**Robotic lawn mower for small gardens**

**Who and why**
- Owners of lawns up to 300 m² who want them kept short without weekly work.
- Entry model beside our cordless garden tools. Cost matters greatly: this is a cheap product for its class.
- 30,000 a year.

**What it must do**
- Mow for one hour per charge on our 20 V system, at 25 W on average.
- Cut at least 150 mm wide. The owner sets the height from 25 mm or lower to 50 mm or higher, in steps of 10 mm or less.
- Climb a 30 % slope.
- Notice a knock against its body and turn away.
- Be set up by phone; no display.

**Limits**
- At most 650 mm long, 400 mm wide and 280 mm high.
- At most 8 kg, so that one person can carry it.

**Safety and environment**
- EN 50636-2-107, including the foot probe.
- Blades stop within 2 s of a press on the stop control, or of a lift by body or handle.
- Stays outdoors all season and is hosed clean: IPX5.

**What it must fit**
- Our boundary wire.
- Our charging station, 32 V and 1.3 A. Its tongue is 100 mm wide and 16 mm thick and reaches 55 mm into the mower. Two contacts lie 92 mm apart at its tip, their tops 101 mm above the lawn.

**Service**
- The owner changes blades with a household screwdriver.
- A dealer can change the battery without opening the electronics.

**Our shop**
- We mould plastics and rubber, die cast, press, weld, turn, mill, bend wire and tube, coat and assemble boards. Suppliers cover motors, gears, cells, castings, forgings, extrusions, seals, bearings and fasteners.

The designer's answer:

## What a 300 m² lawn asks

I size the loads at the 8 kg limit and aim for 7.2 kg.

- **Area:** a 170 mm cut at 0.35 m/s covers 0.17 × 0.35 × 3,600 = 214 m² an hour, so several charges a day pass over the lawn more than once.
- **Slope:** 78 N × 0.287 = 22.4 N, plus rolling loss of 10 % of the weight, is about 30 N. On two wheels of 105 mm radius that is 1.6 N m each.
- **Knock:** ½ × 8 × 0.35² = 0.5 J. Over 10 mm of give it averages 50 N.
- **Energy:** a 20 V pack is five cells of 3.6 V nominal: 18 V × 2 Ah = 36 Wh, or 1.4 h at 25 W. That leaves a reserve over the hour.

## Where the wheels, blades and battery go

Two driven wheels stand in front and one caster behind. The blade disc turns between them, 82 mm behind the axle. The gearmotors lie in line on the axle, with 50 mm between their backs. The battery lies low ahead of them. The tail stays free for the station and a carrying handle.

| Choice | Taken | Alternative | Why it loses |
|---|---|---|---|
| Running gear | two driven wheels, one caster | four driven wheels | two more 0.61 kg gearmotors bring 7.2 kg to 8.4 kg |
| Wheel drive | small motor, 120:1 gearbox | motor in the hub, no gears | must give 1.6 N m; a 10 W motor at 3,840 rpm gives 0.025 N m |
| Cutter | three small swinging blades | rigid steel bar, 170 × 30 × 2 | the bar strikes with about 9.5 J, one blade with 0.6 J |
| Cutting height | move the cutter alone | raise the body on its wheels | the hand lifts most of 71 N instead of about 6 N |
| Knock sensing | floating shell | bumper across the nose | feels nothing at the sides and tail |

## Torque from motor to lawn

| Axis | Needs | Has |
|---|---|---|
| Wheel | 1.6 N m on the slope | 0.025 × 120 × 0.7 efficiency = 2.1 N m; rated 2, gearbox peak 4.5 |
| Disc | about 17 W, as wheels and electronics take some 8 of the 25 W: 0.054 N m at 3,000 rpm | 0.08 N m rated, 0.14 peak |
| Height knob | about 0.22 N m before seal and lip friction: 0.14 to leave a notch, 0.08 to lift the cutter | a hand on a 58 mm knob |

A ball bearing in each motor mount carries the wheel 30 mm from its middle. The whole 78 N on one wheel, with 39 N sideways at the lawn, puts 78 × 19 + 39 × 105 = 5,600 N mm on the shaft where its flats begin. Over 68 mm³ that is 82 MPa, before the notch where the flats begin. As the shaft turns under this load, its fatigue strength must be worked out with the gearbox's maker; if it falls short, the shaft needs a rounded step or a larger diameter. At 4.5 N m the four mount screws, 28 mm from the axis, take 40 N each.

The caster stem is 7.94 mm stainless rod, which slides in 608 bearings. With all 78 N on it, the lever is at most 48 mm: 3.8 N m over 49 mm³ is 77 MPa, well under the yield of 304, about 205 MPa. A sideways blow also bends the stem across its upper pin hole; that is still to be worked out.

## A cutter that moves through a sealed floor

The cutter motor drives the disc directly and hangs in a cup on two 8 mm rods. The knob turns a helical lip that climbs 48 mm per turn. Its 300 degrees move the cup 40 mm, for cuts from 20 to 60 mm in nine settings 5 mm apart. A sprung ball holds each setting: 7.6 N on a 45 degree notch at 19 mm radius is 0.14 N m, against 0.045 from the cutter's weight.

A rubber bellows closes the gap between cup and floor. It is about 70 mm long unrolled, and the lowest cut takes 61 mm, so it never pulls tight.

The guard walls only the rear half of the disc, about 6 mm outside the blades. Closed in front, it would bend the grass before the blades reach it.

## A shell that feels knocks and lifts

The shell stands on five rubber posts. It gives 10 mm each way and lifts 7 mm. Two magnets under it pass Hall sensors inside the chassis, so sensing needs no hole in the roof. A lift by the handle leaves the shell down, so the caster stem drops 8 mm and its magnet leaves a third sensor.

A lock screw in the fifth post keeps the shell on. The nut at the post's top is a 13 mm hexagon, in a key 7.5 mm deep under the shell, so even a shell lifted 7 mm keeps it from turning. Rubber alone would let it turn a quarter at some 0.2 N m; the screw could then be only finger-tight, and if it shook loose, the chassis could drop out of a lifted shell. With the key, it is tightened on a locking patch.

The stop and start buttons also signal by magnet through the closed roof. Both reach up through an opening in the lid, so the stop works with the lid shut.

## Keeping the hose out

- A 4 mm foam cord in the chassis rim is pressed to 2.9 mm by a tongue, under 14 screws.
- The battery has its own bay, open below. Its cover presses a 2 mm gasket to 1.4 mm.
- Lip seals run on the wheel shafts, and O-rings or bonded seals close the screws that pass the wall.
- A membrane vent lets the chassis breathe as it warms and cools.

## Pieces, materials and processes

At 30,000 a year, moulds and dies pay, and each moulding can take over the work of several brackets.

| Pieces | Material | Process | What it asks of the shape |
|---|---|---|---|
| Shell, tail skirt, lid, upper chassis, controls | ASA, for sun | injection moulding | draft; the tail draws in under its crease, so the skirt is separate and pulls lengthwise |
| Tub, battery cover | ABS, shaded | injection moulding | 3.5 mm walls; side slides for the motor seats |
| Driven wheels, guard | PP-GF30 | injection moulding | two staggered lug rows, parted between them |
| Motor cup, mounts, disc, clamp ring | PA6-GF30, for stiffness | injection moulding | ribs instead of thick walls |
| Height cam | acetal, slides well | injection moulding | parted along its lip |
| Bellows, post sockets | EPDM | rubber moulding | no undercut |
| Blades | stainless 420 | stamped, hardened, ground | flat |
| Charging strips | phosphor bronze | stamped, nickel plated | bends of 2 mm inside radius |
| Hub | aluminium 6061-T6 | turned, drilled, tapped | bore, seat and spigot in one set-up |
| Caster stem | stainless 304 | bent rod, drilled, tapped | one bend radius |
| Studs, lock screw | stainless 304 | cold headed | round, with a simple drive |

Motors, gearboxes, battery, key switch, bearings, seals, rubber posts, magnets and screws are bought.

## Docking and wiring

The strips hang to 99.2 mm above the lawn, so contacts at 101 mm lift them 1.8 mm, with about 7 N each. Pushing up both ramps takes some 13 N; the wheels give 2 × 2 / 0.105 = 38 N.

A coil board toward each end of the tub picks up the boundary wire. Looms run along the tub's walls in forked ribs. The cutter's cable has slack for 40 mm of travel, and the panel's cable lets the upper chassis rise 120 mm with its plugs in.

## Building and mending it

The tub takes the drives, caster, cutter and boards; the upper chassis takes the buttons and the shell's sensors. The two close over the cord. Then come knob, battery, wheels and shell. The fifth post is stopped with a corner of its nut straight ahead, to meet the shell's key. For service, each blade hangs on one cross-recessed screw, the battery lies behind six, and the shell pulls off its studs once a coin has turned out the lock screw.

## Check against the brief

| Target | Verdict |
|---|---|
| One hour per charge | met on paper: 1.4 h at 25 W |
| 300 m² | to be tested; 214 m² an hour before overlap |
| Cut 150 mm wide, 25 to 50 mm high, steps to 10 mm | met: 170 mm; 20 to 60 mm; 5 mm |
| 30 % slope | torque met, 1.6 of 2 N m; grip on wet grass, and standing still with the key out, to be tested |
| 650 × 400 × 280 mm | met: about 575 × 355 × 250, or 257 high with the shell lifted |
| 8 kg | 7.2 kg by estimate, not yet shown; all pieces must be summed and weighed, with motor brakes if they are needed |
| Knock sensing | to be tested |
| Blades stop in 2 s | to be tested; needs about 0.00023 kg m² × 314 rad/s / 2 s = 0.04 N m of braking on average |
| EN 50636-2-107, foot probe | to be tested; with the shell pushed in 10 mm, the blades stay about 80 mm inside the flanks and 187 mm behind the nose |
| A season outdoors, IPX5 | to be tested |
| Station | fits as drawn: opening 114 × 29 mm for the 100 × 16 tongue, strips 92 mm apart; contact wear to be tested, and contact on uneven ground, for which the strips must hang lower if 1.8 mm of press is too little |
| Boundary wire | to be tested |
| Phone set-up | radio on the main board; range to be tested |
| Blade and battery change | met: one cross-recessed screw per blade; six cover screws for the battery, with the chassis shut |
| Low cost | not costed; pieces, bought parts, moulds and assembly must be priced before release |

Weak spots, of which I accept only the last:
- The wheels have no brake beyond shorted windings and gear drag, so the mower may creep on a slope. It must stand still on 30 % with the key out; if gear drag doesn't hold the 22.4 × 0.105 / 2 = 1.2 N m at each wheel, both motors need a brake that holds without current, which adds cost and weight and takes its share of the 25 W while mowing.
- The guard's open front leaves the foot test to the shell. If the probe reaches a blade, upright bars must close that front to a foot, and the highest cut must come down to 50 mm so that they clear the battery cover; they bend some grass, so the cut must then be tested too.
- The bellows' folds open downward and can collect clippings. If these keep the cutter from rising to 60 mm in the season's test, the highest cut must come down to 50 mm, which the brief allows; fewer and wider folds don't fit between guard and well.
- The lid's pins clip into open forks, so a lid forced past its stop comes off. That is better than breaking, but it can surprise the owner.

The model that follows has neither motor brakes nor bars in the guard. I won't release it before it has passed the slope and foot tests, with one or both of these if it needs them.

design.py (build123d, millimetres) builds the pieces and their assembly, and ends with product, the parts list, where each made piece names the folder of its shop programs. Its other words: bodies: what moves as one, the first standing still; joins: how the copies of a body hold; joints: a tree, each at 0 in the pose drawn; stops: copies that meet at the end of a range; couples: gears, screws, belts and cables; followers: pushed along until they touch; rolls: how it runs on the floor; springs: their two ends; cables: drawn only; order: each copy with the way it comes from, and how far; show: about six seconds of the product at work; along: threaded on before the wire is fixed; pushed: stays until it is moved on; slings: cloth or cord fast to two bodies; yearly: how many are made in a year; spec: the ratings, loads, sizes and flows of such a product; drives: what moves each axis; unit: two parts of one bought reducer or screw. Part 1 of 3:

FILE: design.py
"""Robotic lawn mower for 300 m2: two driven front wheels, a tail caster and a blade disc in a sealed chassis under a floating shell.

x runs forward from the drive axle, y to the mower's left, z up from the lawn.
"""
import functools
import math

from build123d import *


# ---------------------------------------------------------------- skins
# The shell's left half as rings from the hem up, each from the nose to the tail: (radius of its crease, points x, y, z).
SHELL_RINGS = [
    (0, [(202, 0, 30), (200, 50, 30), (193, 93, 30), (184, 127, 30), (168, 163, 30), (128, 178, 30), (87, 180, 30), (45, 181, 30), (0, 181, 30), (-45, 181, 30),
         (-86, 180, 30), (-119, 179, 30), (-144, 177, 30), (-187, 173, 30), (-253, 160, 30), (-315, 136, 30), (-357, 103, 30), (-376, 55, 30), (-378, 0, 30)]),  # hem
    (9, [(199, 0, 92), (197, 50, 92), (190, 93, 92), (180, 127, 93), (163, 160, 101), (132, 173, 163), (91, 175, 207), (47, 175, 229), (0, 175, 237), (-45, 175, 229),
         (-85, 175, 208), (-119, 174, 181), (-144, 173, 171), (-187, 169, 172), (-253, 156, 173), (-311, 132, 173), (-353, 100, 171), (-372, 54, 168), (-374, 0, 167)]),  # bumper, arch lip, flank
    (0, [(192, 0, 148), (190, 49, 148), (183, 90, 148), (170, 121, 150), (151, 146, 157), (119, 160, 186), (86, 165, 217), (44, 166, 238), (0, 166, 246), (-45, 167, 238),
         (-85, 169, 216), (-118, 171, 193), (-143, 171, 184), (-187, 168, 185), (-253, 155, 186), (-309, 130, 186), (-351, 99, 183), (-369, 53, 179), (-371, 0, 178)]),  # swell of nose and fenders
    (7, [(167, 0, 187), (165, 46, 187), (158, 84, 187), (149, 108, 188), (130, 126, 195), (106, 138, 208), (78, 145, 226), (41, 149, 242), (0, 150, 249), (-46, 153, 241),
         (-83, 158, 223), (-117, 164, 203), (-142, 167, 195), (-187, 164, 195), (-253, 150, 195), (-304, 126, 195), (-345, 95, 193), (-361, 51, 189), (-363, 0, 188)]),  # ridge
    (12, [(149, 0, 195), (148, 44, 195), (143, 78, 195), (137, 97, 197), (122, 109, 202), (100, 114, 209), (73, 118, 215), (38, 124, 223), (0, 129, 227), (-44, 135, 229),
          (-80, 142, 228), (-112, 151, 222), (-140, 162, 213), (-187, 158, 212), (-253, 143, 210), (-300, 122, 207), (-337, 91, 204), (-350, 49, 203), (-351, 0, 203)]),  # valley beside the lid
    (8, [(124, 0, 208), (123, 39, 208), (120, 67, 209), (116, 81, 210), (107, 90, 214), (91, 94, 219), (69, 96, 224), (35, 100, 232), (0, 104, 237), (-43, 108, 240),
         (-79, 112, 242), (-112, 121, 243), (-139, 135, 240), (-187, 135, 238), (-249, 123, 232), (-290, 104, 226), (-318, 77, 221), (-327, 43, 219), (-329, 0, 219)]),  # inside the lid's edge
]
SHELL_TOP = 275  # the last ring is drawn up to here, and the lid's recess takes it away
SHELL_WALL = 3
SEAM = [(-129, 112), (-400, 170)]  # between shell and tail skirt: x, z
NOSE_HEM = [(230, 55), (172, 53)]
NOSE_FOOT = [(150, 48), (137, 62)]
ARCH = [(135, 94), (125, 137), (104, 172), (73, 200), (37, 215), (0, 220), (-40, 214), (-78, 194), (-108, 165), (-124, 134)]
# The nose panel: its outline across the nose (y, z, corner radius) and its floor as arcs (z, x in the middle, x at y = 120).
NOSE_PANEL, NOSE_PANEL_X = [(69, 117, 14), (145, 205, 0), (145, 240, 0)], 190
NOSE_PANEL_FLOOR = [(100, 193, 179), (145, 186, 172), (170, 175, 161), (205, 156, 142)]

SKIRT_RINGS = [
    (0, [(-90, 178, 36), (-127, 176, 36), (-168, 172, 36), (-178, 152, 36), (-194, 144, 36), (-216, 138, 36), (-256, 125, 36), (-307, 106, 36), (-346, 84, 36), (-362, 47, 36), (-364, 0, 36)]),
    (4, [(-90, 178, 80), (-127, 176, 80), (-171, 172, 80), (-182, 153, 80), (-195, 144, 80), (-216, 138, 80), (-256, 125, 80), (-307, 106, 80), (-346, 84, 80), (-362, 47, 80), (-364, 0, 80)]),  # bumper
    (4, [(-90, 178, 89), (-127, 176, 89), (-173, 172, 89), (-184, 154, 89), (-196, 143, 89), (-216, 135, 89), (-255, 120, 89), (-305, 101, 89), (-341, 80, 89), (-356, 46, 89), (-358, 0, 89)]),  # waist
    (6, [(-90, 178, 97), (-127, 176, 97), (-175, 172, 97), (-186, 158, 97), (-198, 146, 98), (-218, 137, 101), (-257, 122, 107), (-307, 104, 114), (-343, 82, 118), (-358, 47, 119), (-360, 0, 119)]),
    (7, [(-90, 178, 108), (-127, 176, 108), (-177, 171, 108), (-191, 169, 109), (-203, 167, 111), (-223, 163, 116), (-263, 153, 124), (-314, 131, 133), (-354, 99, 138), (-371, 53, 140), (-374, 0, 140)]),  # crease
    (0, [(-90, 178, 185), (-127, 176, 185), (-177, 171, 185), (-191, 169, 185), (-203, 167, 185), (-223, 163, 185), (-263, 153, 185), (-314, 131, 185), (-355, 99, 185), (-372, 53, 185), (-374, 0, 185)]),
]
SKIRT_HEM = [(-130, 47, 16), (-168, 47, 14), (-179, 54, 4), (-400, 60, 0)]  # x, z, radius
DOCK_OPENING, DOCK_X = (57, 82, 111, 9), -351  # half width, sill, head, corner radius; where its flange ends
SKIRT_SCREWS = [(-172, 158, 101), (-352, 70, 149)]  # face of the boss, y, z
LUG_T, LUG_W, LUG_FLANGE = 2.2, 13, (1.4, 9)
SEAM_TABS = [(-222, 159.1), (-290, 136.7)]  # x, and y of the edge that the skirt's wall lies against
NOSE_STOPS, TAIL_STOPS = (-14, 0, 14), (-26, 26)  # y of the ribs that meet the chassis at the ends of the shell's float

# The lid's left half as rows from the front back, each from the middle outward.
LID_ROWS = [
    (0, [(155, 0, 185), (155, 30, 185), (154, 59, 185), (151, 79, 186), (147, 97, 186), (146, 127, 179)]),
    (7, [(129, 0, 215), (128, 31, 215), (126, 57, 215), (123, 75, 215), (118, 90, 214), (120, 124, 192)]),
    (4, [(118, 0, 221), (117, 31, 221), (115, 57, 221), (110, 80, 221), (105, 92, 219), (104, 125, 198)]),
    (4, [(108, 0, 221), (107, 31, 221), (104, 70, 220), (99, 81, 224), (95, 93, 222), (94, 126, 201)]),
    (0, [(47, 0, 236), (47, 30, 236), (47, 73, 234), (46, 84, 239), (46, 96, 236), (46, 131, 213)]),
    (0, [(33, 0, 239), (33, 30, 239), (33, 62, 237), (32, 75, 242), (32, 97, 239), (32, 133, 215)]),
    (0, [(-23, 0, 243), (-23, 30, 243), (-23, 62, 241), (-23, 76, 248), (-23, 100, 245), (-23, 138, 223)]),
    (0, [(-83, 0, 243), (-83, 30, 243), (-83, 63, 241), (-83, 79, 250), (-83, 106, 247), (-83, 147, 225)]),
    (0, [(-116, 0, 240), (-116, 30, 240), (-116, 65, 238), (-116, 81, 249), (-116, 113, 246), (-116, 153, 223)]),
    (0, [(-142, 0, 236), (-142, 30, 236), (-142, 66, 234), (-142, 81, 247), (-142, 133, 242), (-142, 170, 206)]),
    (0, [(-194, 0, 230), (-194, 31, 230), (-194, 66, 228), (-194, 81, 243), (-194, 131, 239), (-194, 167, 202)]),
    (0, [(-254, 0, 219), (-254, 31, 219), (-254, 62, 218), (-255, 77, 234), (-256, 117, 230), (-257, 154, 200)]),
    (6, [(-298, 0, 210), (-297, 29, 210), (-289, 55, 211), (-293, 71, 226), (-296, 99, 222), (-308, 135, 194)]),
    (6, [(-313, 0, 221), (-312, 29, 221), (-307, 54, 222), (-308, 67, 222), (-311, 89, 219), (-327, 124, 191)]),
    (6, [(-332, 0, 216), (-331, 29, 216), (-328, 50, 216), (-325, 64, 216), (-322, 81, 215), (-341, 112, 189)]),
    (0, [(-364, 0, 196), (-363, 29, 196), (-360, 52, 195), (-357, 70, 195), (-353, 89, 192), (-355, 107, 182)]),
]
LID_CREASES = [0, 0, 5, 5, 6, 0]  # along the lid: foot and head of the trough's side, edge of the chamfer
LID_EDGE = [(145, 0), (143, 51), (140, 90), (120, 108), (67, 111), (-4, 115), (-64, 124), (-105, 130), (-122, 134), (-126, 153), (-134, 162), (-186, 155), (-248, 141), (-300, 119),
            (-331, 88), (-340, 44), (-342, 0)]
LID_WINDOW = [(-78, 0, 300), (-82, 63, 18), (-190, 66, 600), (-288, 56, 24), (-296, 0, 150)]
# Seams round the lid's front panel and its two side panels; they run out into the window.
FRONT_SEAM = [(102, 0, 400), (97, 76, 10), (47, 76, 12), (24, 59, 20), (-105, 59, 0)]
SIDE_SEAM = [(-140, 45, 0), (-140, 83, 10), (-170, 112, 14), (-235, 107, 150), (-273, 97, 10), (-276, 45, 0)]
SEAM_W, SEAM_DEPTH = 1, 0.5
LID_WALL, LID_GAP, LID_OPENS = 2.8, 0.8, 111
# The deck under the lid, in the same way.
DECK_ROWS = [
    (0, [(160, 0, 188), (160, 50, 188), (160, 92, 186), (160, 140, 168)]),
    (0, [(122, 0, 213), (122, 50, 213), (120, 86, 209), (120, 140, 168)]),
    (0, [(96, 0, 218), (96, 50, 218), (96, 88, 218), (96, 140, 178)]),
    (0, [(35, 0, 230), (35, 50, 230), (35, 95, 232), (35, 145, 199)]),
    (0, [(-40, 0, 234), (-40, 55, 234), (-40, 101, 238), (-40, 155, 209)]),
    (0, [(-105, 0, 231), (-105, 60, 231), (-105, 110, 238), (-105, 172, 204)]),
    (0, [(-145, 0, 228), (-145, 65, 228), (-145, 130, 236), (-145, 178, 190)]),
    (0, [(-200, 0, 222), (-200, 65, 224), (-200, 129, 232), (-200, 175, 187)]),
    (0, [(-262, 0, 212), (-262, 60, 214), (-262, 113, 224), (-262, 165, 182)]),
    (0, [(-322, 0, 208), (-320, 45, 209), (-312, 86, 213), (-325, 150, 166)]),
    (0, [(-365, 0, 190), (-365, 45, 189), (-365, 86, 180), (-365, 130, 156)]),
]
DECK_CREASES = [0, 0, 10, 0]
# Windows in the deck: outline (x, y, radius), and the lower edge of their flange (x, z).
DECK_WINDOWS = [([(-62, 92, 10), (-165, 100, 200), (-213, 97, 8), (-224, 85, 8), (-256, 84, 8), (-266, 89, 8), (-315, 74, 18)], [(-40, 222), (-180, 218), (-330, 192)]),
                ([(48, 42, 24), (24, 78, 20), (-36, 83, 14)], [(70, 213), (-45, 225)])]
FINGER_RECESS = (-334, 52, 188)  # front wall, half width, floor
CATCH_X, CATCH_Y, CATCH_Z = -326, 19, 203
FITTING_WELL, FITTING_COLLAR = 27.6, (35, 1.5)  # round the three bright heads in the deck; the collar's diameter and height
HINGE_X, HINGE_Y, HINGE_Z = 130, 55, 200
HINGE_SLOT_X, HINGE_SLOT_Z = 117.5, 186
PIN_D, PIN_L, FORK_W, FORK_LIP, KNUCKLE_W = 3, 16, 5, 0.3, 4.2

# ---------------------------------------------------------------- wheels
AXLE_Z, TYRE_R, TYRE_W, WHEEL_Y = 105, 101, 28, 144  # WHEEL_Y: the inner face
LUGS, LUG_PHASE, POCKETS, WHEEL_POSE = 16, -5, 5, 2
WEB_Z, WEB_T, NAVE_Z = 9.5, 3.5, -5
FACE_R, FACE_CROWN, FACE_WALL, CAP_R = 92, 30, 2.2, 26
POCKET = [(85, 16, 5), (34, 7.5, 3)]
FACE_RECESS = [(89.5, 0, 70), (78.5, 32, 7), (34, 9.5, 6)]
FACE_RECESS_Z, FACE_EDGE_Z, FACE_PLAY = 22.5, 25, 0.8
HOOK_W, HOOK_HOLE, HOOK_CATCH, HOOK_Z = 7.4, (30.5, 33.9), 0.8, WEB_Z - 0.1  # five arms of the face hook under the wheel's web
# Gearmotor and its mount
GEAR_D, GEAR_L, MOTOR_L, GEAR_RATIO, GEAR_PCD, GEAR_PILOT = 42, 52, 46, 120, 35, 25
SHAFT_D, SHAFT_FLAT, NAVE_NIP = 10, 3.5, 0.2  # NAVE_NIP: until the washer meets the shaft's shoulder
MOUNT_Y, MOUNT_T, MOUNT_HOLES = 123, 3.5, (23, 16)

# ---------------------------------------------------------------- chassis
WALL, DRAFT = 3.5, 1
CHASSIS = [(152, 58, 40), (128, 112, 30), (-150, 112, 45), (-215, 82, 45), (-306, 66, 25)]  # outer wall at the rim
RIM_Z, RIM_W, GROOVE_W, GROOVE_DEPTH, CORD_D = 142, 7, 4.6, 5, 4
RIM_SCREWS, RIM_SCREW_OUT = [(-1, 0.75), (0, 0.5), (1, 0.25), (1, 0.62), (1, 0.9), (2, 0.5), (3, 0.7)], 9.5  # side of the outline, and how far along it
FLOOR_FRONT, FLOOR_MID, FLOOR_TAIL = 70, 77, 112
FLOOR = [(165, 96, 0), (120, FLOOR_FRONT, 26), (8, FLOOR_FRONT, 8), (1, FLOOR_MID, 8), (-160, FLOOR_MID, 10), (-180, FLOOR_TAIL, 10), (-320, FLOOR_TAIL, 0)]
ROOF_Z, CONSOLE_Z, BUTTON_DECK_Z = 173, 203, 193
CONSOLE = [(-50, 63, 20), (-190, 63, 14)]
BUTTON_DECK = [(-160, 61, 14), (-297, 54, 22)]
HANDLE_X, HANDLE_HALF = -346, 50
BAY = (26, 98, 49, 98)  # battery bay: x from, x to, half width, ceiling
BATTERY, BATTERY_Z, BATTERY_SOCKET = (71, 97, 24), 72, (84, -26)
COVER_SCREWS = [*((x, y) for x in (38, 86) for y in (-59, 59)), (BAY[0] - 10.5, 0), (BAY[1] + 10.5, 0)]
GASKET, GASKET_W, GASKET_T, GASKET_SET, PAD = (84, 110), 5, 2, 1.4, (40, 80, 3)
LOOM_X, LOOM_Y, LOOM_Z = (-55, -125), 96, 104  # forked ribs that hold the looms
CLIP_X, CLIP_Y, CLIP_Z = (-130, -85), 82, 165  # forks under the roof that pinch the panel's cable
BUTTRESS_X, ROOF_RIB_X = (-105, -80, 45, 80), (-35, 0, 35, 106)
KEY_AT, VENT_AT = (62, 88), (62, -88)
STRIP_X, STRIP_Y, STRIP_W, STRIP_T = -288, 46, 12, 0.5
STRIP_LEGS, STRIP_BENDS, STRIP_R, STRIP_HOLES = (24, 22, 9), (-32, 64), 2, [(13, 4.3), (4.5, 3.2)]
PILOT, CLEAR, BOSS_D = 2.8, 3.9, 7.4  # for 3.5 screws for plastics
SMALL_PILOT, SMALL_BOSS_D = 2.3, 6  # for 2.9 screws
CRUSH = 0.2  # on the diameter, of the ribs in a moulded press seat
RING_CORD, RING_GROOVE = 1.5, (1.9, 1.15)  # face seals: width and depth
SEAL_T = 1  # bonded seals under the heads of screws that pass a wall

# Boards: centre, size, z of the face that lies on the bosses, screw holes about the centre
BOARD_T = 1.6
MAIN_AT, MAIN_SIZE, MAIN_Z, MAIN_HOLES = (68, 0), (88, 124), 117, [(x, y) for x in (-37, 25) for y in (-44, 44)]
LOOP_ATS, LOOP_SIZE, LOOP_ZS, LOOP_HOLES = [(133, 0), (-210, 0)], (24, 56), (98, 126), [(0, -24), (0, 24)]
# One shell sensor lies behind its magnet and one ahead, and each reads 4.7 mT at rest. A knock raises one and lowers the other; a lifted shell brings both down to 1.9.
# The third looks down on the caster's stem: 15 mT on the lawn, under 4 once the caster hangs.
# The blades stop with one shell sensor under 3 mT while the other is under 4.5, as when the shell is lifted by one side, or with the caster's under 8.
SENSOR_X, SENSOR_Y, SENSOR_OFFSET = 68, 36, 6
HALL_ATS, HALL_SIZE, HALL_Z, HALL_HOLES = [(SENSOR_X + side * SENSOR_OFFSET, side * SENSOR_Y) for side in (-1, 1)], (48, 20), 162, [(-20, 0), (20, 0)]
CASTER_HALL_Z = 154
PANEL_AT, PANEL_SIZE, PANEL_Z, PANEL_HOLES = (-222, 0), (116, 36), 182, [(-54, 0), (-14, 0), (27, 0)]
PLUGS = {"battery": (106, 0), "left motor": (29, 26), "right motor": (29, -26), "cutter": (29, 0), "panel": (46, 56), "rear loop": (62, 56), "key": (78, 56), "charge": (50, -56),
         "front loop": (106, -16), "left hall": (106, 30), "right hall": (106, -30), "caster hall": (106, 44)}  # sockets of the main board
PLUG_H, PANEL_PLUG, LOOP_PLUG, HALL_PLUG = 6, (-200, 10), (-7, 0), (0, -5.5)

# ---------------------------------------------------------------- cutter, drawn at its highest
DISC_X, CUT_HIGH, CUT_LOW, CUT_D, DISC_R, DISC_T = -82, 60, 20, 170, 70, 2.5
BLADE_L, BLADE_W, BLADE_T, BLADE_TAIL, BLADE_HOLE, BLADE_BEVEL = 35, 18, 0.6, 10, 5.2, 25
BLADE_R = math.sqrt((CUT_D / 2) ** 2 - (BLADE_W / 2) ** 2) - (BLADE_L - BLADE_TAIL)
DISC_Z, HUB_Z, HUB_PCD = CUT_HIGH + 1, 67, 22
HUB_FLANGE, HUB_BODY, HUB_PILOT = (30, 6), (17, 17), (12, 2.5)  # diameter, length from the disc's face
HUB_BORE, HUB_CHAMFER, HUB_SCREW_Z, CUTTER_FLAT = 8, 0.5, 10, 3.5
CUTTER_D, CUTTER_L, CUTTER_Z, CUTTER_PCD, CUTTER_SHAFT, CUTTER_RING = 42, 48, 96, 25, 8, 32
GUARD_R, GUARD_FRONT, GUARD_T, GUARD_Z, GUARD_SCREW_R = 94, 83, 2.5, 81.8, 19
GUARD_DECK, GUARD_HEM, GUARD_RAKE = CUT_HIGH + 14, CUT_HIGH - 2, 14
CUP_R, CUP_ARM_Z, CUP_FRONT, CUP_TOP = 26.4, 155, 164, 180
WELL_R, WELL_Z, CLAMP_R, FOLD_T = 61, 100, 54, 0.9
BEAD, BEAD_SET, BEAD_GROOVE, BEAD_RS = (2.4, 3), 2.4, 3.6, (24.3, 48.9)  # the bellows' two beads: width and height, height as squeezed, width of their grooves, radii
CUP_FOOT = GUARD_Z + BEAD_SET
ROD_D, ROD_L, ROD_Z, ROD_AT, BUSH_D, BUSH_L = 8, 90, WELL_Z + WALL, (-17, 36), 8.2, 30
SLOT_PLAY, CAM_FLOAT = 0.9, 1.2  # each way, of the left rod in its slot; under the cam, which hangs from its knob
KNOB_X, KNOB_R, KNOB_Z, KNOB_TOP, KNOB_CAP_R, KNOB_RIBS, POINTER = -130, 29, 205, 236, 24, 48, 215
KNURL_RINGS = range(208, 226, 4)
KNOB_TURN, STEPS, DETENT_R, STOP_RIB, CAP_PEG_R = 300, 9, 19, 3.6, 13.5
CAM_R, CAM_WALL_R, CAM_LIP, CAM_OVERRUN, CAM_Z, CAM_SHOULDER = 20.5, 16.2, 3.5, 8, 108, 194
FINGER_R, FINGER_TIP, FINGER_PLAY = 1.75, 17.6, 0.3  # FINGER_TIP: from the cam's axis
CAM_LEAD = (CUT_HIGH - CUT_LOW) * 360 / KNOB_TURN
FINGER_RISE = FINGER_R * math.hypot(1, CAM_LEAD / (2 * math.pi * FINGER_TIP)) + 0.05  # of a finger's middle over the lip
LIP_Z, LOWER_FINGER_Z = CUP_ARM_Z - FINGER_RISE, CUP_ARM_Z - 2 * FINGER_RISE - CAM_LIP - FINGER_PLAY
LAMP_X, LAMP_SIZE, DIAL, DIAL_T = -173, (3.6, 22), (-180, -64, 44, 8), 1.5

# ---------------------------------------------------------------- buttons
STOP_X, START_X, BUTTON_TRAVEL = -262, -211, 5
START_GUIDE, STOP_SEAT, START_SEAT = 33, 219, 231.5  # height of the start button's guide; where the springs bear
STOP_PIVOT_X, STOP_PIVOT_D, STOP_ARM_Y, STOP_ARM_T, STOP_TURN = -200, 3.6, 34.3, 2.4, 4.3  # the stop button swings on two arms, so it can't cock
BUTTON_MAGNET = (6, 6)  # N35, north pole down: 5 mT at the panel's sensors at rest, 12 pressed; they switch at 9
BUTTON_SPRING, DETENT_SPRING = (1, 16, STOP_SEAT - BUTTON_DECK_Z), (0.5, 3.8, 10)  # wire, outside, fitted length
STOP_PLAN = [(-244, 35, 4), (-269, 35, 8), (-281, 24, 8)]
STOP_RESTS = [(-245, 27), (-264, 34), (-280, 18)]  # the pressed cap lands on these all round, so a blow doesn't load its arms
STOP_TOP = [(-240, 227, 0), (-247, 232, 4), (-275, 222, 8), (-285, 208, 0)]
BUTTON_SHOULDER_R, BUTTON_EDGE_R = 5, 1.5
START_PLAN = [(-194, 33, 6), (-228, 33, 5)]
START_TOP = [(-190, 237, 0), (-199, 241, 5), (-223, 238, 5), (-232, 227, 0)]
HOUSING_PLAN = [(-189, 38.5, 8), (-271, 38.5, 10), (-286, 26, 10)]
STOP_SILL, START_SILL, HOUSING_WALL, HOUSING_SCREW = 205, 224, 2, (-235, 27)
DRAIN_W, DRAIN_H = 12, 3  # notch in the housing's rear foot
STOP_PIVOT_Z, START_SPRING_Z = STOP_SILL - HOUSING_WALL - 2, START_SEAT - BUTTON_SPRING[2]

# ---------------------------------------------------------------- caster and shell posts
CASTER_POSE = -120
CASTER_X, TRAIL, CASTER_R, CASTER_HALF, CASTER_SCREW_R = -253, 32, 36, 20, 22
STEM_D, STEM_BEND, STEM_SIDE, STEM_KNEE, STEM_TIP = 7.94, 12, 36, 72, -15  # 5/16 inch rod, which slides in the 8 mm bores of its bearings
STEM_BEARINGS, CASTER_BEARINGS, CASTER_DROP = (92, 126), (-10, 10), 8
STEM_TOP, STEM_THREAD = STEM_BEARINGS[1] + 7 + CASTER_DROP, 9
STEM_PIN, THRUST_RING_T = (2.5, 12), 1.5  # a cross pin behind a ring takes the thrust of the stem, and one that of the wheel
STEM_PIN_Z, AXLE_PIN_Y = STEM_BEARINGS[0] - THRUST_RING_T - STEM_PIN[0] / 2, CASTER_BEARINGS[1] + 7 + THRUST_RING_T + STEM_PIN[0] / 2
POSTS = [(50, -80), (50, 80), (-240, -103), (-240, 103)]
LOCK_AT, LOCK_HEAD, LOCK_SLOT, LOCK_FLOOR = (90, 0), (16, 4), (2, 2), 2.5  # on a fifth post; the slot takes a coin
NUT_KEY = (0.25, 2.4, 7.5)  # a wall under the shell that keeps the lock's nut from turning: its inside and outside from the nut's flats, and its depth, which is more than the shell lifts
POST_Z, POST_L, POST_D, POST_HEAD = 174, 30, 15, 8
FLOAT, LIFT = 10, 7  # the shell gives so far on its rubber posts, and slides so far up their studs
SOCKET_Z, SOCKET_D, SOCKET_L = POST_Z + POST_L, 20, 7
STUD_HEAD, STUD_NECK, STUD_PLAY, STUD_THREAD, STUD_KEY = (13, 4), 11, 0.3, 6, 4
SENSOR_MAGNET_Z = 177


# ================================================================ shapes that the pieces share
def whole(half):
    """A left half, from the front back, with its mirror image."""
    return [*half, *((p[0], -p[1], *p[2:]) for p in reversed(half) if p[1])]


def oblong(x0, x1, half, r=0, y=0):
    return [(x1, y + half, r), (x0, y + half, r), (x0, y - half, r), (x1, y - half, r)]


def outline(corners, inset=0, z=0):
    """A polygon of corners (x, y, radius), rounded, and set in by inset."""
    points = [Vector(x, y, z) for x, y, _ in corners]
    sense = math.copysign(1, sum(a.cross(b).Z for a, b in zip(points, points[1:] + points[:1])))
    bends = []
    for k, point in enumerate(points):
        a, b = (point - points[k - 1]).normalized(), (points[(k + 1) % len(points)] - point).normalized()
        turn = math.atan2(a.cross(b).Z, a.dot(b)) * sense
        inward = Vector(0, 0, sense).cross(a + b).normalized()
        point += inward * (inset / math.cos(turn / 2))
        r = max(corners[k][2] - math.copysign(1, turn) * inset, 0.3) if corners[k][2] else 0
        reach, sag = r * abs(math.tan(turn / 2)), math.copysign(r / math.cos(turn / 2) - r, turn)
        bends.append([point - a * reach, point + inward * sag, point + b * reach] if r else [point])
    edges = []
    for bend, following in zip(bends, bends[1:] + bends[:1]):
        edges += [Edge.make_three_point_arc(*bend)] if len(bend) > 1 else []
        edges.append(Edge.make_line(bend[-1], following[0]))
    return Wire(edges)


def stack(corners, *levels):
    """A solid through the outline at levels of (z, inset)."""
    solid = Solid.make_loft([outline(corners, inset, z) for z, inset in levels], ruled=True)
    return Solid(Shell([Face(Wire.make_polygon([e @ 0 for e in f.outer_wire().order_edges()])) if f.geom_type == GeomType.BSPLINE and f.is_planar else f for f in solid.faces()]))


def lean(height, draft=DRAFT):
    return abs(height) * math.tan(math.radians(draft))


def drafted(corners, z0, z1, inset=0, draft=DRAFT):
    """The outline at z0, narrowing toward z1."""
    return stack(corners, (z0, inset), (z1, inset + lean(z1 - z0, draft)))


def section(*points):
    """A half section of points (r, z) or (r, z, radius), to be revolved about z."""
    return Plane.XZ * Face(outline([(*p, 0)[:3] for p in points]))


def turned(*points):
    return Solid.revolve(section(*points), 360, Axis.Z)


def peg(d, z0, z1, draft=0.6):
    """A boss or a core pin, d across at z0 and narrowing toward z1."""
    return turned((0, z0), (d / 2, z0), (d / 2 - lean(z1 - z0, draft), z1), (0, z1))


def rod(d, z0, z1):
    return peg(d, z0, z1, 0)


def pilot_hole(z0, z1, d=PILOT):
    """The hole for a screw for plastics, with its lead-in at z0."""
    way = math.copysign(1, z1 - z0)
    return turned((0, z0), (d / 2 + 0.45, z0), (d / 2 + 0.05, z0 + way * 0.6), (d / 2 + 0.05 - lean(z1 - z0, 0.55), z1), (0, z1))


def crush_ribs(d, mouth, z1, count=8, side=1):
    """Ribs with a lead-in that make a press fit on a diameter d: in a bore (side 1), or on a spigot."""
    one = turned((0, mouth), (0.25, mouth), (0.6, mouth + math.copysign(1.2, z1 - mouth)), (0.6, z1), (0, z1))
    return [Rot(0, 0, 360 * (k + 0.5) / count) * Pos(d / 2 + side * (0.6 - CRUSH / 2), 0) * one for k in range(count)]


def ring_groove(bore, z, way):
    """The groove of a face seal, cut from z downward (way -1) or upward."""
    r, (width, depth) = bore / 2, RING_GROOVE
    return turned((r, z), (r + width, z), (r + width, z + way * depth), (r, z + way * depth))


def rib(x0, x1, t, z0, z1):
    """A rib along x, t thick at its root z0."""
    return drafted(oblong(x0, x1, t / 2), z0, z1, draft=0.6)


def across(profile, half=250, inset=0):
    """A side view of points (x, z, radius), drawn right across."""
    return Solid.extrude(Plane.XZ.offset(-half) * Face(outline([(*p, 0)[:3] for p in profile], inset)), (0, -2 * half, 0))


def above(line, top=300, **more):
    return across([*line, (line[-1][0], top), (line[0][0], top)], **more)


def both_sides(x, y):
    return [(x, -y), (x, y)]


def about(centre, offsets):
    return [(centre[0] + x, centre[1] + y) for x, y in offsets]


def flipped(point):
    return Vector(point.X, -point.Y, point.Z)


def flowing(points, creases=None, start=False, end=False):
    """A fair line near the points, with a rounded crease where one has a radius. start, end: it runs on there into its mirror image."""
    line = []
    for k, (point, r) in enumerate(zip(points, creases or [0] * len(points))):
        flank = [point + (points[j] - point) * min(r / (points[j] - point).length, 0.34) for j in (k - 1, k + 1) if r]
        line += [flank[0], point, flank[1]] if r else [point]
    for _ in range(2):
        head = (flipped(line[1]) + line[0] * 6 + line[1]) / 8 if start else line[0]
        tail = (flipped(line[-2]) + line[-1] * 6 + line[-2]) / 8 if end else line[-1]
        kept = [*((a + b * 6 + c) / 8 for a, b, c in zip(line, line[1:], line[2:])), tail]
        line = [head, *(p for a, b, c in zip(line, line[1:], kept) for p in ((a + b) / 2, c))]
    return line


def net(rows, creases=None, **ends):
    """The close net of points on a skin."""
    columns = [flowing([Vector(p) for p in column], [r for r, _ in rows]) for column in zip(*(points for _, points in rows))]
    return [flowing(row, creases, **ends) for row in zip(*columns)]


def skin(rows, depth=0):
    """The face through a net, or depth behind it."""
    def behind(i, j):
        row, point = rows[i], rows[i][j]
        before, after = (row[k] if 0 <= k < len(row) else flipped(row[2 * j - k]) if abs(point.Y) < 1e-6 else point for k in (j - 1, j + 1))
        normal = (after - before).cross(rows[min(i + 1, len(rows) - 1)][j] - rows[max(i - 1, 0)][j]).normalized()
        return point - Vector(normal.X * (j > 0 or not point.Y), normal.Y, normal.Z * (0 < i < len(rows) - 1)) * depth  # flat borders stay flat
    points = [[behind(i, j) for j in range(len(rows[0]))] for i in range(len(rows))] if depth else rows
    return Face.make_surface_from_array_of_points(points, tol=0.05, min_deg=3, max_deg=3)


def under(face, reach=130):
    """All that lies under a skin and its mirror image."""
    half = Solid.extrude(face, (0, 0, -reach))
    return half.fuse(half.mirror(Plane.XZ))


def closed(face):
    """The solid inside a skin, its mirror image and flat lids on their borders."""
    faces = [face, face.mirror(Plane.XZ)]
    for edge in face.edges():
        if (edge @ 0.5).Y > 1:
            faces.append(Face(Wire([edge, edge.mirror(Plane.XZ), *(Edge.make_line(p, flipped(p)) for p in (edge @ 0, edge @ 1) if p.Y > 1)])))
    return Solid(Shell(faces))


def lid_outline(gap, z):
    half = flowing([Vector(x, y, z) for x, y in LID_EDGE], start=True, end=True)
    points = half + [flipped(p) for p in half[-2:0:-1]]
    out = [(points[(k + 1) % len(points)] - points[k - 1]).cross(Vector(0, 0, 1)).normalized() for k in range(len(points))]
    moved = [p + n * gap for p, n in zip(points, out)]
    n, step = len(moved), 8
    runs = [[(moved[j % n], (moved[(j + 1) % n] - moved[j - 1]) / 2) for j in range(k, k + step + 1)] for k in range(0, n, step)]
    return Wire([Edge.make_spline([p for p, _ in run], [run[0][1], run[-1][1]], parameters=list(range(step + 1)), scale=False) for run in runs])


# ================================================================ shell, skirt and lid
def seam_z(x):
    (x0, z0), (x1, z1) = SEAM
    return z0 + (z1 - z0) * (x - x0) / (x1 - x0)


@functools.cache
def below_hem():
    """All that lies under the shell's lower edge, seen from the side."""
    with BuildPart() as below:
        with BuildSketch(Plane.XZ):
            with BuildLine():
                Line(*NOSE_HEM)
                Spline(NOSE_HEM[1], *NOSE_FOOT, tangents=[(-1, -0.1), (-0.08, 1)])
                Spline(NOSE_FOOT[1], *ARCH, SEAM[0], tangents=[(-0.08, 1), (-0.12, -1)])
                Polyline(*SEAM, (SEAM[1][0], 0), (NOSE_HEM[0][0], 0), NOSE_HEM[0])
            make_face()
        extrude(amount=250, both=True)
    return below.part


def nose_panel(depth):
    """The shallow panel in the nose, which runs out upward."""
    floor = Solid.make_loft([Wire([Edge.make_three_point_arc((side - depth, -120, z), (mid - depth, 0, z), (side - depth, 120, z)),
                                   *Wire.make_polygon([(side - depth, 120, z), (240, 120, z), (240, -120, z), (side - depth, -120, z)], close=False).edges()])
                             for z, mid, side in NOSE_PANEL_FLOOR])
    frame = [(y, z, r) for y, z, r in NOSE_PANEL] + [(-y, z, r) for y, z, r in reversed(NOSE_PANEL)]
    return floor & Plane.YZ.offset(NOSE_PANEL_X - depth) * stack(frame, (15, -12 - depth / 3), (-35, 28 - depth / 3))


def sunk(depth):
    """What is sunk into the shell from above; with a depth, the same grown by the wall."""
    deck = under(skin(net(DECK_ROWS, DECK_CREASES, start=True), depth))
    recess = Solid.make_loft([lid_outline(LID_GAP + depth + lean(z - HINGE_Z, 0.6), z) for z in (HINGE_SLOT_Z, 300)], ruled=True)
    hinge_slot = drafted(oblong(HINGE_SLOT_X - depth - 2, 200, 150), 300, 180)
    front, half, floor = FINGER_RECESS
    wells = [(spot, SOCKET_Z + SOCKET_L + 2.5) for spot in POSTS[2:]] + [(LOCK_AT, SOCKET_Z + LOCK_FLOOR)]
    collars = [] if depth else [Pos(*spot) * peg(FITTING_COLLAR[0], z, 240, 2) & Pos(0, 0, FITTING_COLLAR[1]) * deck for spot, z in wells]
    tools = [recess - (deck - hinge_slot) - collars, nose_panel(depth),
             stack(oblong(-400, front, half, 6), (floor - depth, -depth), (240, -depth - 4)),
             stack(oblong(front - 12, CATCH_X + 14, half + 5, 4), (CATCH_Z - depth, -depth), (240, -depth - 4))]
    tools += [stack(whole(plan), (185, 1 - depth), (260, -2 - depth)) & above(edge) for plan, edge in DECK_WINDOWS]
    return tools + [Pos(*spot) * peg(FITTING_WELL + 2 * depth, z - min(depth, 2.5), 250, -4) for spot, z in wells]


def shell_skin(depth):
    top = (0, [(x, y, SHELL_TOP) for x, y, _ in SHELL_RINGS[-1][1]])
    return closed(skin(net([*SHELL_RINGS, top], start=True, end=True), depth))


def hinge_forks(way):
    """The forks that the lid's pins clip into, above the pins' middle (way 1) or below it. Forced past its stop, the lid lets go of them."""
    r, bore, wall = PIN_D / 2 + 1.8, PIN_D / 2 + 0.1, HINGE_SLOT_X - HINGE_X - 3.1
    lip = (PIN_D - FORK_LIP) / 2
    with BuildPart() as fork:
        with BuildSketch(Plane.XZ):
            Circle(r)
            Polygon((wall, -r), (0, -r), (0, 2), (-2.5, r), (wall, 10), align=None)
            Circle(bore, mode=Mode.SUBTRACT)
            Polygon((-lip, 0), (lip, 0), (lip, 1.4), (lip + 1, 5), (-lip - 1, 5), (-lip, 1.4), align=None, mode=Mode.SUBTRACT)
        extrude(amount=FORK_W / 2, both=True)
        split(bisect_by=Plane.XY, keep=Keep.TOP if way > 0 else Keep.BOTTOM)
    return [place * fork.part for place in fork_places()]


def fork_places():
    return [Pos(HINGE_X, y + side * (KNUCKLE_W / 2 + 0.4 + FORK_W / 2), HINGE_Z) for y in (-HINGE_Y, HINGE_Y) for side in (-1, 1)]


def hinge_sills():
    """Round the forks the mould parts at the pins' middle."""
    return [drafted(oblong(HINGE_SLOT_X - 8, HINGE_X + 6, PIN_L / 2 + 3, y=y), 180, HINGE_Z, draft=3) for y in (-HINGE_Y, HINGE_Y)]


def stud_holes():
    lock = Pos(*LOCK_AT) * rod(STUD_NECK + 2 * STUD_PLAY, SOCKET_Z, SOCKET_Z + 4)
    return [lock, *(Pos(*at) * rod(STUD_HEAD[0] + 1, SOCKET_Z + SOCKET_L, SOCKET_Z + SOCKET_L + 4) for at in POSTS[2:])]


@functools.cache
def shell_outside():
    with BuildPart() as outside:
        add(shell_skin(0))
        for tool in sunk(0) + stud_holes():
            add(tool, mode=Mode.SUBTRACT)
        with Locations(*both_sides(CATCH_X, CATCH_Y)):
            add(rod(8.1, CATCH_Z - 3, CATCH_Z + 1), mode=Mode.SUBTRACT)
        add(drafted(oblong(CATCH_X - 3, CATCH_X + 3, CATCH_Y - 6, 2), CATCH_Z + 1, CATCH_Z - 0.6, draft=10), mode=Mode.SUBTRACT)  # the strip between the magnets
        add(hinge_sills())
        with Locations(*fork_places()):
            Cylinder(PIN_D / 2 + 0.1, FORK_W, rotation=(90, 0, 0), mode=Mode.SUBTRACT)
        add(hinge_forks(1))
    return outside.part


def skirt_lug(x, y, z, side):
    """A channel that hangs from the shell and takes a screw of the skirt."""
    top, wall_side, (t, deep) = 215, y + 6.5, LUG_FLANGE
    with BuildPart() as lug:
        add(drafted(oblong(x, x + LUG_T, LUG_W / 2, y=y), z - 5, top, 0.06, draft=-0.55))
        add([drafted(oblong(x + 1, x + deep, t / 2, y=y + way * (LUG_W - t) / 2), z - 5, top, 0.06, draft=-0.55) for way in (-1, 1)])
        web, foot = oblong(x + 0.3, x + LUG_T - 0.3, 9, y=wall_side) if y > 100 else oblong(x - 25, x + 1, 0.9, y=y), seam_z(x - 25) + 1
        add(drafted(web, foot, top, draft=-0.55))
    return lug.part if side > 0 else lug.part.mirror(Plane.XZ)


def lug_hole(x, y, z):
    return Plane.YZ * Pos(y, z) * rod(CLEAR, x - 1, x + LUG_T + 0.5)


def seam_tab(x, y, side):
    """A rib that reaches 6 past the seam, and keeps the skirt's wall flush with the shell's."""
    z = seam_z(x)
    with BuildPart() as tab:
        add(drafted(oblong(x - 0.6, x + 0.6, 3, y=y - 3), z - 6, z + 2, draft=-0.55))
        add(drafted(oblong(x - 0.7, x + 0.7, 6.1, y=y), z + 1, 225, draft=-0.55))
    return tab.part if side > 0 else tab.part.mirror(Plane.XZ)


@functools.cache
def shell_hollow():
    """The room in and under the shell, less all that is moulded on inside it."""
    with BuildPart() as hollow:
        add(shell_skin(SHELL_WALL))
        for tool in sunk(SHELL_WALL):
            add(tool, mode=Mode.SUBTRACT)
        add([below_hem(), *hinge_sills()])
        seat = SOCKET_Z + SOCKET_L
        socket = turned((SOCKET_D / 2 + 0.5, SOCKET_Z), (SOCKET_D / 2 + 2.4, SOCKET_Z), (SOCKET_D / 2 + 2.9, 240), (SOCKET_D / 2 - 1.3, 240), (SOCKET_D / 2 - 1, seat),
                        (SOCKET_D / 2, seat), (SOCKET_D / 2, SOCKET_Z + 0.5))
        with Locations(*POSTS):
            add(socket, mode=Mode.SUBTRACT)
        near, far, deep = NUT_KEY
        add(Pos(*LOCK_AT) * ring(post_nut(), SOCKET_Z + 1, SOCKET_Z - deep, -far, -near), mode=Mode.SUBTRACT)
        z = SENSOR_MAGNET_Z
        with Locations(*both_sides(SENSOR_X, SENSOR_Y)):  # stems for the magnets that tell a knock or a lift
            add(turned((4.05, z), (5.7, z), (6.3, 240), (2.7, 240), (3.4, z + 3), (4.05, z + 3)), mode=Mode.SUBTRACT)
        with Locations(*both_sides(CATCH_X, CATCH_Y)):
            add(peg(12.2, CATCH_Z, CATCH_Z - 4.5), mode=Mode.SUBTRACT)
        add(hinge_forks(-1), mode=Mode.SUBTRACT)
        with Locations(*fork_places()):
            Cylinder(PIN_D / 2 + 0.1, FORK_W, rotation=(90, 0, 0), mode=Mode.SUBTRACT)
        add([skirt_lug(*at, side) for at in SKIRT_SCREWS for side in (-1, 1)], mode=Mode.SUBTRACT)
        add([seam_tab(*at, side) for at in SEAM_TABS for side in (-1, 1)], mode=Mode.SUBTRACT)
        add([drafted(oblong(CHASSIS[0][0] + RIM_W + FLOAT + 0.1, 200, 0.7, y=y), RIM_Z - 8, 184, draft=-0.55) for y in NOSE_STOPS], mode=Mode.SUBTRACT)
    return hollow.part


def make_shell():
    with BuildPart() as shell:
        add(shell_outside())
        add(shell_hollow(), mode=Mode.SUBTRACT)
        add([lug_hole(x, side * y, z) for x, y, z in SKIRT_SCREWS for side in (-1, 1)], mode=Mode.SUBTRACT)
    return shell.part


def skirt_band():
    """The skirt seen from the side."""
    return across([(*SEAM[0], 0), *SKIRT_HEM, (*SEAM[1], 0)])


@functools.cache
def skirt_outside():
    half, sill, head, r = DOCK_OPENING
    with BuildPart() as outside:
        add(closed(skin(net(SKIRT_RINGS, end=True))))
        add(Plane.YZ * stack(oblong(-half, half, (head - sill) / 2, r, y=(head + sill) / 2), (-380, -0.6), (-340, 0.6)), mode=Mode.SUBTRACT)
    return outside.part


@functools.cache
def skirt_hollow():
    half, sill, head, r = DOCK_OPENING
    with BuildPart() as hollow:
        add(closed(skin(net(SKIRT_RINGS, end=True), SHELL_WALL)))
        add(Plane.YZ * stack(oblong(-half, half, (head - sill) / 2, r, y=(head + sill) / 2), (-380, -3.6), (DOCK_X, -2.4)), mode=Mode.SUBTRACT)
        for x, y, z in SKIRT_SCREWS:
            with Locations(*(Plane.YZ * Pos(side * y, z) for side in (-1, 1))):
                add(peg(BOSS_D + 0.8, x - 40, x) - pilot_hole(x, x - 9), mode=Mode.SUBTRACT)
        add([Plane.YZ * drafted(oblong(y - 0.9, y + 0.9, 12, y=RIM_Z - 8), HANDLE_X - FLOAT, -380, draft=-0.55) for y in TAIL_STOPS], mode=Mode.SUBTRACT)
    return hollow.part


def make_tail_skirt():
    with BuildPart() as skirt:
        add(skirt_outside())
        add(skirt_hollow(), mode=Mode.SUBTRACT)
        add(skirt_band(), mode=Mode.INTERSECT)
    return skirt.part


@functools.cache
def lid_outside():
    with BuildPart() as outside:
        add(Solid.make_loft([lid_outline(-lean(z - HINGE_Z, 0.3), z) for z in (175, 260)], ruled=True))
        add(under(skin(net(LID_ROWS, LID_CREASES, start=True))), mode=Mode.INTERSECT)
        add(drafted(whole(LID_WINDOW), 260, 170, inset=-0.5), mode=Mode.SUBTRACT)
        floor = under(skin(net(LID_ROWS, LID_CREASES, start=True), SEAM_DEPTH))
        for seam in (whole(FRONT_SEAM), SIDE_SEAM, [(x, -y, r) for x, y, r in SIDE_SEAM]):
            band = Face(outline(seam, -SEAM_W / 2, 200), [outline(seam, SEAM_W / 2, 200)])
            add(Solid.extrude(band, (0, 0, 60)) - floor, mode=Mode.SUBTRACT)
    return outside.part


@functools.cache
def lid_hollow():
    bore = PIN_D - 0.02
    with BuildPart() as knuckle:  # open below, by less than the pin
        with BuildSketch(Plane.XZ):
            Polygon((-3.6, -2), (3.6, -2), (4.2, 25), (-4.2, 25), align=None)
            Circle(bore / 2, mode=Mode.SUBTRACT)
            Rectangle(bore - 0.45, 3, align=(Align.CENTER, Align.MAX), mode=Mode.SUBTRACT)
        extrude(amount=KNUCKLE_W / 2, both=True)
    with BuildPart() as hollow:
        add(under(skin(net(LID_ROWS, LID_CREASES, start=True), LID_WALL)))
        with Locations(*((x, y, HINGE_Z) for x, y in both_sides(HINGE_X, HINGE_Y))):
            add(knuckle.part, mode=Mode.SUBTRACT)
        with Locations(*both_sides(CATCH_X, CATCH_Y)):  # feet that rest on the shell and hold the catch magnets
            add(turned((4.05, CATCH_Z), (5.6, CATCH_Z), (5.9, 230), (3.1, 230), (3.4, CATCH_Z + 3.3), (4.05, CATCH_Z + 3.3)), mode=Mode.SUBTRACT)
        add(drafted(oblong(CATCH_X - 0.7, CATCH_X + 0.7, CATCH_Y - 4.6), CATCH_Z + 5, 230, draft=-0.55), mode=Mode.SUBTRACT)  # the bar between them
    return hollow.part


def make_lid():
    with BuildPart() as lid:
        add(lid_outside())
        add(lid_hollow(), mode=Mode.SUBTRACT)
    return lid.part


# ================================================================ wheels, about z with the outer face up
def crown(depth=0):
    """All that lies under the wheel's domed face."""
    with BuildPart() as dome:
        with BuildSketch(Plane.XZ):
            with BuildLine():
                Polyline((FACE_R, TYRE_W - depth), (FACE_R, 0), (0, 0), (0, FACE_CROWN - depth), (CAP_R, FACE_CROWN - depth))
                ThreePointArc((CAP_R, FACE_CROWN - depth), (63, FACE_CROWN - 0.7 - depth), (FACE_R, TYRE_W - depth))
            make_face()
        revolve(axis=Axis.Z)
    return dome.part


def flatted(d, flat, z0, z1, both=False, draft=0.0):
    """A round with a flat toward +x, or one on both sides."""
    return peg(d, z0, z1, draft) & drafted(oblong(-flat if both else -d, flat, d), z0, z1, draft=draft)


def face_window():
    """A window of the face, down to the barb of the hook at its inner end."""
    return drafted(whole(POCKET), 40, HOOK_Z, inset=-0.9)


def make_wheel():
    mid, web_top, seat = TYRE_W / 2, WEB_Z + WEB_T, FACE_R + FACE_PLAY
    with BuildPart() as wheel:
        revolve(section((0, WEB_Z), (0, web_top), (seat, web_top), (seat + 0.12, TYRE_W - 0.6), (seat + 0.6, TYRE_W), (TYRE_R - 0.3, TYRE_W, 1.5), (TYRE_R, mid), (TYRE_R - 0.3, 0),
                        (TYRE_R - 3, 0), (TYRE_R - 3.3, TYRE_W - 3), (seat + 2.2, TYRE_W - 3), (seat + 2, WEB_Z)), Axis.Z)
        lug = [(TYRE_R - 2, 3, 0), (AXLE_Z, 1.5, 0.6), (AXLE_Z, -1.5, 0.6), (TYRE_R - 2, -3, 0)]
        for z, turn in ((TYRE_W - 0.5, 0), (0.5, 180 / LUGS)):  # two staggered rows
            with PolarLocations(0, LUGS, LUG_PHASE + turn):
                add(drafted(lug, mid, z, draft=0.7))
        with PolarLocations(0, POCKETS):  # the dark pockets, which show through the face
            add((drafted(whole(POCKET), web_top, 40, inset=-0.2) & crown()) - stack(whole(POCKET), (web_top, 3.2), (36, 0.9)))
            add(drafted(oblong(*HOOK_HOLE, HOOK_W / 2 + 0.2), WEB_Z, FACE_CROWN + 1, draft=-DRAFT), mode=Mode.SUBTRACT)
        add(drafted(oblong(-SHAFT_FLAT - 3.8, SHAFT_FLAT + 3.8, SHAFT_D / 2 + 3.8, 6), WEB_Z, NAVE_Z))
        with PolarLocations(0, 2 * POCKETS, 90 / POCKETS):  # spokes
            add(rib(7, seat + 1.7, 2.2, WEB_Z, 1))
        add([peg(2 * r + 2.2, WEB_Z, 2) - peg(2 * r - 2.2, WEB_Z, 2, -0.6) for r in (42, 68)])
        add(flatted(SHAFT_D + 0.2, SHAFT_FLAT + 0.1, NAVE_Z, web_top, both=True), mode=Mode.SUBTRACT)
    return wheel.part

def make_wheel_face():
    foot, root, back, tip = WEB_Z + WEB_T, FACE_CROWN - 1, HOOK_HOLE[0] + 0.7, HOOK_HOLE[1] + HOOK_CATCH
    hook = [(back, root), (back + 0.7, HOOK_Z - 4), (tip - 1.6, HOOK_Z - 4), (tip, HOOK_Z - 0.8), (tip, root)]
    with BuildPart() as hollow:
        add(crown(FACE_WALL))
        add(peg(2 * (FACE_R - FACE_WALL), foot - 1, 40, draft=1), mode=Mode.INTERSECT)
        with PolarLocations(0, POCKETS, 180 / POCKETS):
            add(stack(whole(FACE_RECESS), (FACE_RECESS_Z - FACE_WALL, 2.6), (33, -4)), mode=Mode.SUBTRACT)
    with BuildPart() as face:
        add(crown())
        add(rod(2 * FACE_R + 2, -1, FACE_EDGE_Z), mode=Mode.SUBTRACT)
        add(turned((0, foot), (FACE_R - 0.4, foot), (FACE_R, FACE_EDGE_Z), (0, FACE_EDGE_Z)))
        add(hollow.part, mode=Mode.SUBTRACT)
        with PolarLocations(0, POCKETS, 180 / POCKETS):
            add(stack(whole(FACE_RECESS), (FACE_RECESS_Z, 3.8), (33, -2)), mode=Mode.SUBTRACT)
        with PolarLocations(0, POCKETS):
            add(across(hook) & drafted(oblong(back - 2, tip + 2, HOOK_W / 2), root, HOOK_Z - 5))
            add(face_window(), mode=Mode.SUBTRACT)
        revolve(section((CAP_R - 0.9, FACE_CROWN + 1), (CAP_R - 0.3, FACE_CROWN - 0.7), (CAP_R + 0.3, FACE_CROWN - 0.7), (CAP_R + 0.9, FACE_CROWN + 1)), Axis.Z, mode=Mode.SUBTRACT)
    return face.part


# ================================================================ chassis
def rim_screws():
    corners, spots = whole(CHASSIS), []
    for k, part in RIM_SCREWS:
        a, b = (Vector(*corners[i][:2]) for i in (k, k + 1))
        spot = a + (b - a) * part + (b - a).normalized().cross(Vector(0, 0, 1)) * RIM_SCREW_OUT
        spots += both_sides(spot.X, spot.Y)
    return spots


def ring(corners, z0, z1, outer, inner, draft=DRAFT):
    """A wall or a groove between two insets of an outline, narrowing toward z1."""
    return drafted(corners, z0, z1, outer, draft) - drafted(corners, z0, z1, inner, -draft)


def axle(side, y):
    """The place on the drive axle at y on the left (side 1) or the right, with z outward."""
    return Location((0, side * y, AXLE_Z), (-90 * side, 0, 0))


def mount_holes():
    return [(i * MOUNT_HOLES[0], j * MOUNT_HOLES[1]) for i in (-1, 1) for j in (-1, 1)]


def motor_bore():
    """The gearbox's way through the tub's wall, with the seat of its 42 x 2 O-ring."""
    r = GEAR_D / 2
    return turned((0, -17), (r + 0.2, -17), (r + 0.35, -2.7), (r + 1.65, -2.7), (r + 1.65, -0.5), (r + 2.1, 0), (0, 0))


def tub_body(inset):
    with BuildPart() as body:
        add(drafted(whole(CHASSIS), RIM_Z, 60, inset))
        add(above(FLOOR, inset=inset), mode=Mode.INTERSECT)
        floor = [f for f in body.faces() if f.normal_at().Z < -0.1]
        edges = [e for f in floor for e in f.edges()]
        fillet([e for e in edges if sum(e.is_same(other) for other in edges) == 1], 5 - inset)
    return body.part


def handle():
    with BuildPart() as loop:
        rim = CHASSIS[-1][0] - RIM_W
        add(drafted(oblong(HANDLE_X, rim + 30, HANDLE_HALF, 20), RIM_Z, RIM_Z - 14))
        add(drafted(oblong(HANDLE_X + 2.5, rim - 1, HANDLE_HALF - 2.5), RIM_Z, RIM_Z - 11) & drafted(oblong(HANDLE_X, rim + 30, HANDLE_HALF, 20), RIM_Z, RIM_Z - 11, 2.5), mode=Mode.SUBTRACT)
        slot = oblong(HANDLE_X + 10, rim - 0.4, HANDLE_HALF - 12, 8)
        add(drafted(slot, RIM_Z - 12, RIM_Z, -2.5))
        add([drafted(slot, RIM_Z - 14, RIM_Z), drafted(oblong(rim + 2.6, rim + 40, HANDLE_HALF - 2.7), RIM_Z - 15, RIM_Z - 6)], mode=Mode.SUBTRACT)
    return loop.part


def bearing_seat(z0, z1):
    """The seat of a ball bearing of 22 outside, open at z0, with its lead-in."""
    way = math.copysign(1, z1 - z0)
    land = z1 - way * 5.5
    return turned((0, z0), (11.6, z0), (11.5, land), (11.16, land + way * 0.5), (11.1, z1), (0, z1)) - crush_ribs(22, land + way * 0.7, z1)


def caster_hall_screws():
    return both_sides(CASTER_X, HALL_HOLES[1][0])


def make_tub():
    x0, x1, half, ceiling = BAY
    bay, well_top = oblong(x0, x1, half, 3), WELL_Z + WALL
    rods = about((DISC_X, 0), both_sides(*ROD_AT))
    with BuildPart() as tub:
        add(tub_body(0))
        add(stack(whole(CHASSIS), (RIM_Z, -RIM_W), (RIM_Z - 7.5, 0.2 - RIM_W), (RIM_Z - 8, 1)))
        add(handle())
        with Locations(axle(1, MOUNT_Y), axle(-1, MOUNT_Y)):
            add(peg(GEAR_D + 8.6, -17, 0).fuse(*(Pos(*at) * peg(BOSS_D + 0.6, -17, 0) for at in mount_holes())))
        add(tub_body(WALL), mode=Mode.SUBTRACT)
        with Locations(*rim_screws()):
            add(peg(BOSS_D + 0.3, RIM_Z, RIM_Z - 14) - pilot_hole(RIM_Z, RIM_Z - 11.5))
        add(ring(whole(CHASSIS), RIM_Z, RIM_Z - GROOVE_DEPTH, -GROOVE_W, 0), mode=Mode.SUBTRACT)
        # saddles under the motors, and forks for the looms
        for side in (-1, 1):
            add(Pos(0, side * 72) * rib(-16, 16, 2, FLOOR_FRONT + 1, 95) & above(FLOOR, inset=1))
            with Locations(*(Location((x, side * LOOM_Y, 0), 90) for x in LOOM_X)):
                add(rib(-13.4, 13.4, 2, FLOOR_MID + 2, LOOM_Z + 6) - drafted(oblong(-6, 6, 3), LOOM_Z + 7, LOOM_Z - 3, draft=3))
            for x in BUTTRESS_X:
                add(Location((x, side * CHASSIS[1][1], 0), 90 * side) * rib(-10, -2.6, 2.2, (FLOOR_FRONT if x > 0 else FLOOR_MID) + 2, RIM_Z - 10))
        add(axle(1, 0) * rod(GEAR_D + 0.4, -80, 80), mode=Mode.SUBTRACT)
        with Locations(axle(1, MOUNT_Y), axle(-1, MOUNT_Y)):
            add([motor_bore(), *(Pos(*at) * pilot_hole(0, -11.5) for at in mount_holes())], mode=Mode.SUBTRACT)
        # the cutter's well
        with Locations((DISC_X, 0)):
            add(peg(2 * (WELL_R + WALL), FLOOR_MID + 1, well_top, DRAFT))
            with PolarLocations(CLAMP_R, 6, 30):
                add(peg(BOSS_D + 0.3, WELL_Z + 1, WELL_Z + 12))
                add(pilot_hole(WELL_Z, WELL_Z + 9.8), mode=Mode.SUBTRACT)
            add([peg(2 * WELL_R, FLOOR_MID - 1, WELL_Z, DRAFT), peg(2 * CUP_R + 4, WELL_Z - 1, well_top + 1, DRAFT)], mode=Mode.SUBTRACT)
        low = CUP_ARM_Z - CUT_HIGH + CUT_LOW
        with Locations(*rods):
            add(turned((ROD_D / 2 + 0.08, ROD_Z), (ROD_D / 2 + 3, ROD_Z), (ROD_D / 2 + 2.8, low), (ROD_D / 2 + 0.7, low), (ROD_D / 2 + 0.19, low - 0.6)))
            add(crush_ribs(ROD_D + CRUSH / 2, low - 1, ROD_Z, 6))  # half the usual crush, for so slim a boss
        with Locations((KNOB_X, 0)):
            add(turned((4.9, well_top), (7.1, well_top), (6.98, well_top + 10), (6.4, well_top + 11), (5.05, well_top + 11)))  # the spigot in the cam's foot
        # the battery's bay, open below
        add(drafted(bay, FLOOR_FRONT + 1, ceiling + WALL, -WALL - 0.5))
        add([drafted(bay, FLOOR_FRONT - 1, ceiling, -0.5), Pos(*BATTERY_SOCKET) * peg(18, ceiling - 1, ceiling + 4)], mode=Mode.SUBTRACT)
        with Locations(*COVER_SCREWS):
            add(peg(BOSS_D + 0.3, FLOOR_FRONT + 1, FLOOR_FRONT + 12))
            add(pilot_hole(FLOOR_FRONT, FLOOR_FRONT + 9.6), mode=Mode.SUBTRACT)
        with Locations(*about(MAIN_AT, MAIN_HOLES)):
            add(peg(SMALL_BOSS_D + 0.4, ceiling + 1, MAIN_Z) - pilot_hole(MAIN_Z, ceiling + WALL, SMALL_PILOT))
        for at, z in zip(LOOP_ATS, LOOP_ZS):
            for spot in about(at, LOOP_HOLES):
                add((Pos(*spot) * (peg(SMALL_BOSS_D + 0.6, z - 25, z) - pilot_hole(z, z - 12, SMALL_PILOT))) & above(FLOOR, inset=1))
        # the caster's boss
        lower, upper = STEM_BEARINGS
        with Locations((CASTER_X, 0)):
            add(turned((0, lower), (13.4, lower), (13.7, FLOOR_TAIL + 1), (13.4, upper + 7), (0, upper + 7)))
            with PolarLocations(0, 4, 45):
                add(rib(12, 30, 2, FLOOR_TAIL + 2, upper))
            add([bearing_seat(lower, lower + 7), bearing_seat(upper + 7, upper), peg(19.6, upper, lower + 7)], mode=Mode.SUBTRACT)
        with Locations(*caster_hall_screws()):
            add(peg(BOSS_D + 0.2, FLOOR_TAIL + 1, CASTER_HALL_Z) - pilot_hole(CASTER_HALL_Z, CASTER_HALL_Z - 10, SMALL_PILOT))
            add(peg(4.2, FLOOR_TAIL, CASTER_HALL_Z - 13), mode=Mode.SUBTRACT)
        with Locations(*both_sides(STRIP_X + STRIP_HOLES[0][0] - STRIP_HOLES[1][0], STRIP_Y)):  # pegs that keep the charging strips straight
            add(peg(3, FLOOR_TAIL + 1, FLOOR_TAIL - 2))
        add([*(Pos(*at) * (rod(4.3, FLOOR_TAIL, FLOOR_TAIL + 4) + rod(4 + 2 * RING_GROOVE[0], FLOOR_TAIL, FLOOR_TAIL + RING_GROOVE[1])) for at in both_sides(STRIP_X, STRIP_Y)),
             Pos(*KEY_AT) * rod(16.3, FLOOR_FRONT - 1, FLOOR_FRONT + 4), Pos(*VENT_AT) * rod(12.3, FLOOR_FRONT - 1, FLOOR_FRONT + 4)], mode=Mode.SUBTRACT)
    return tub.part
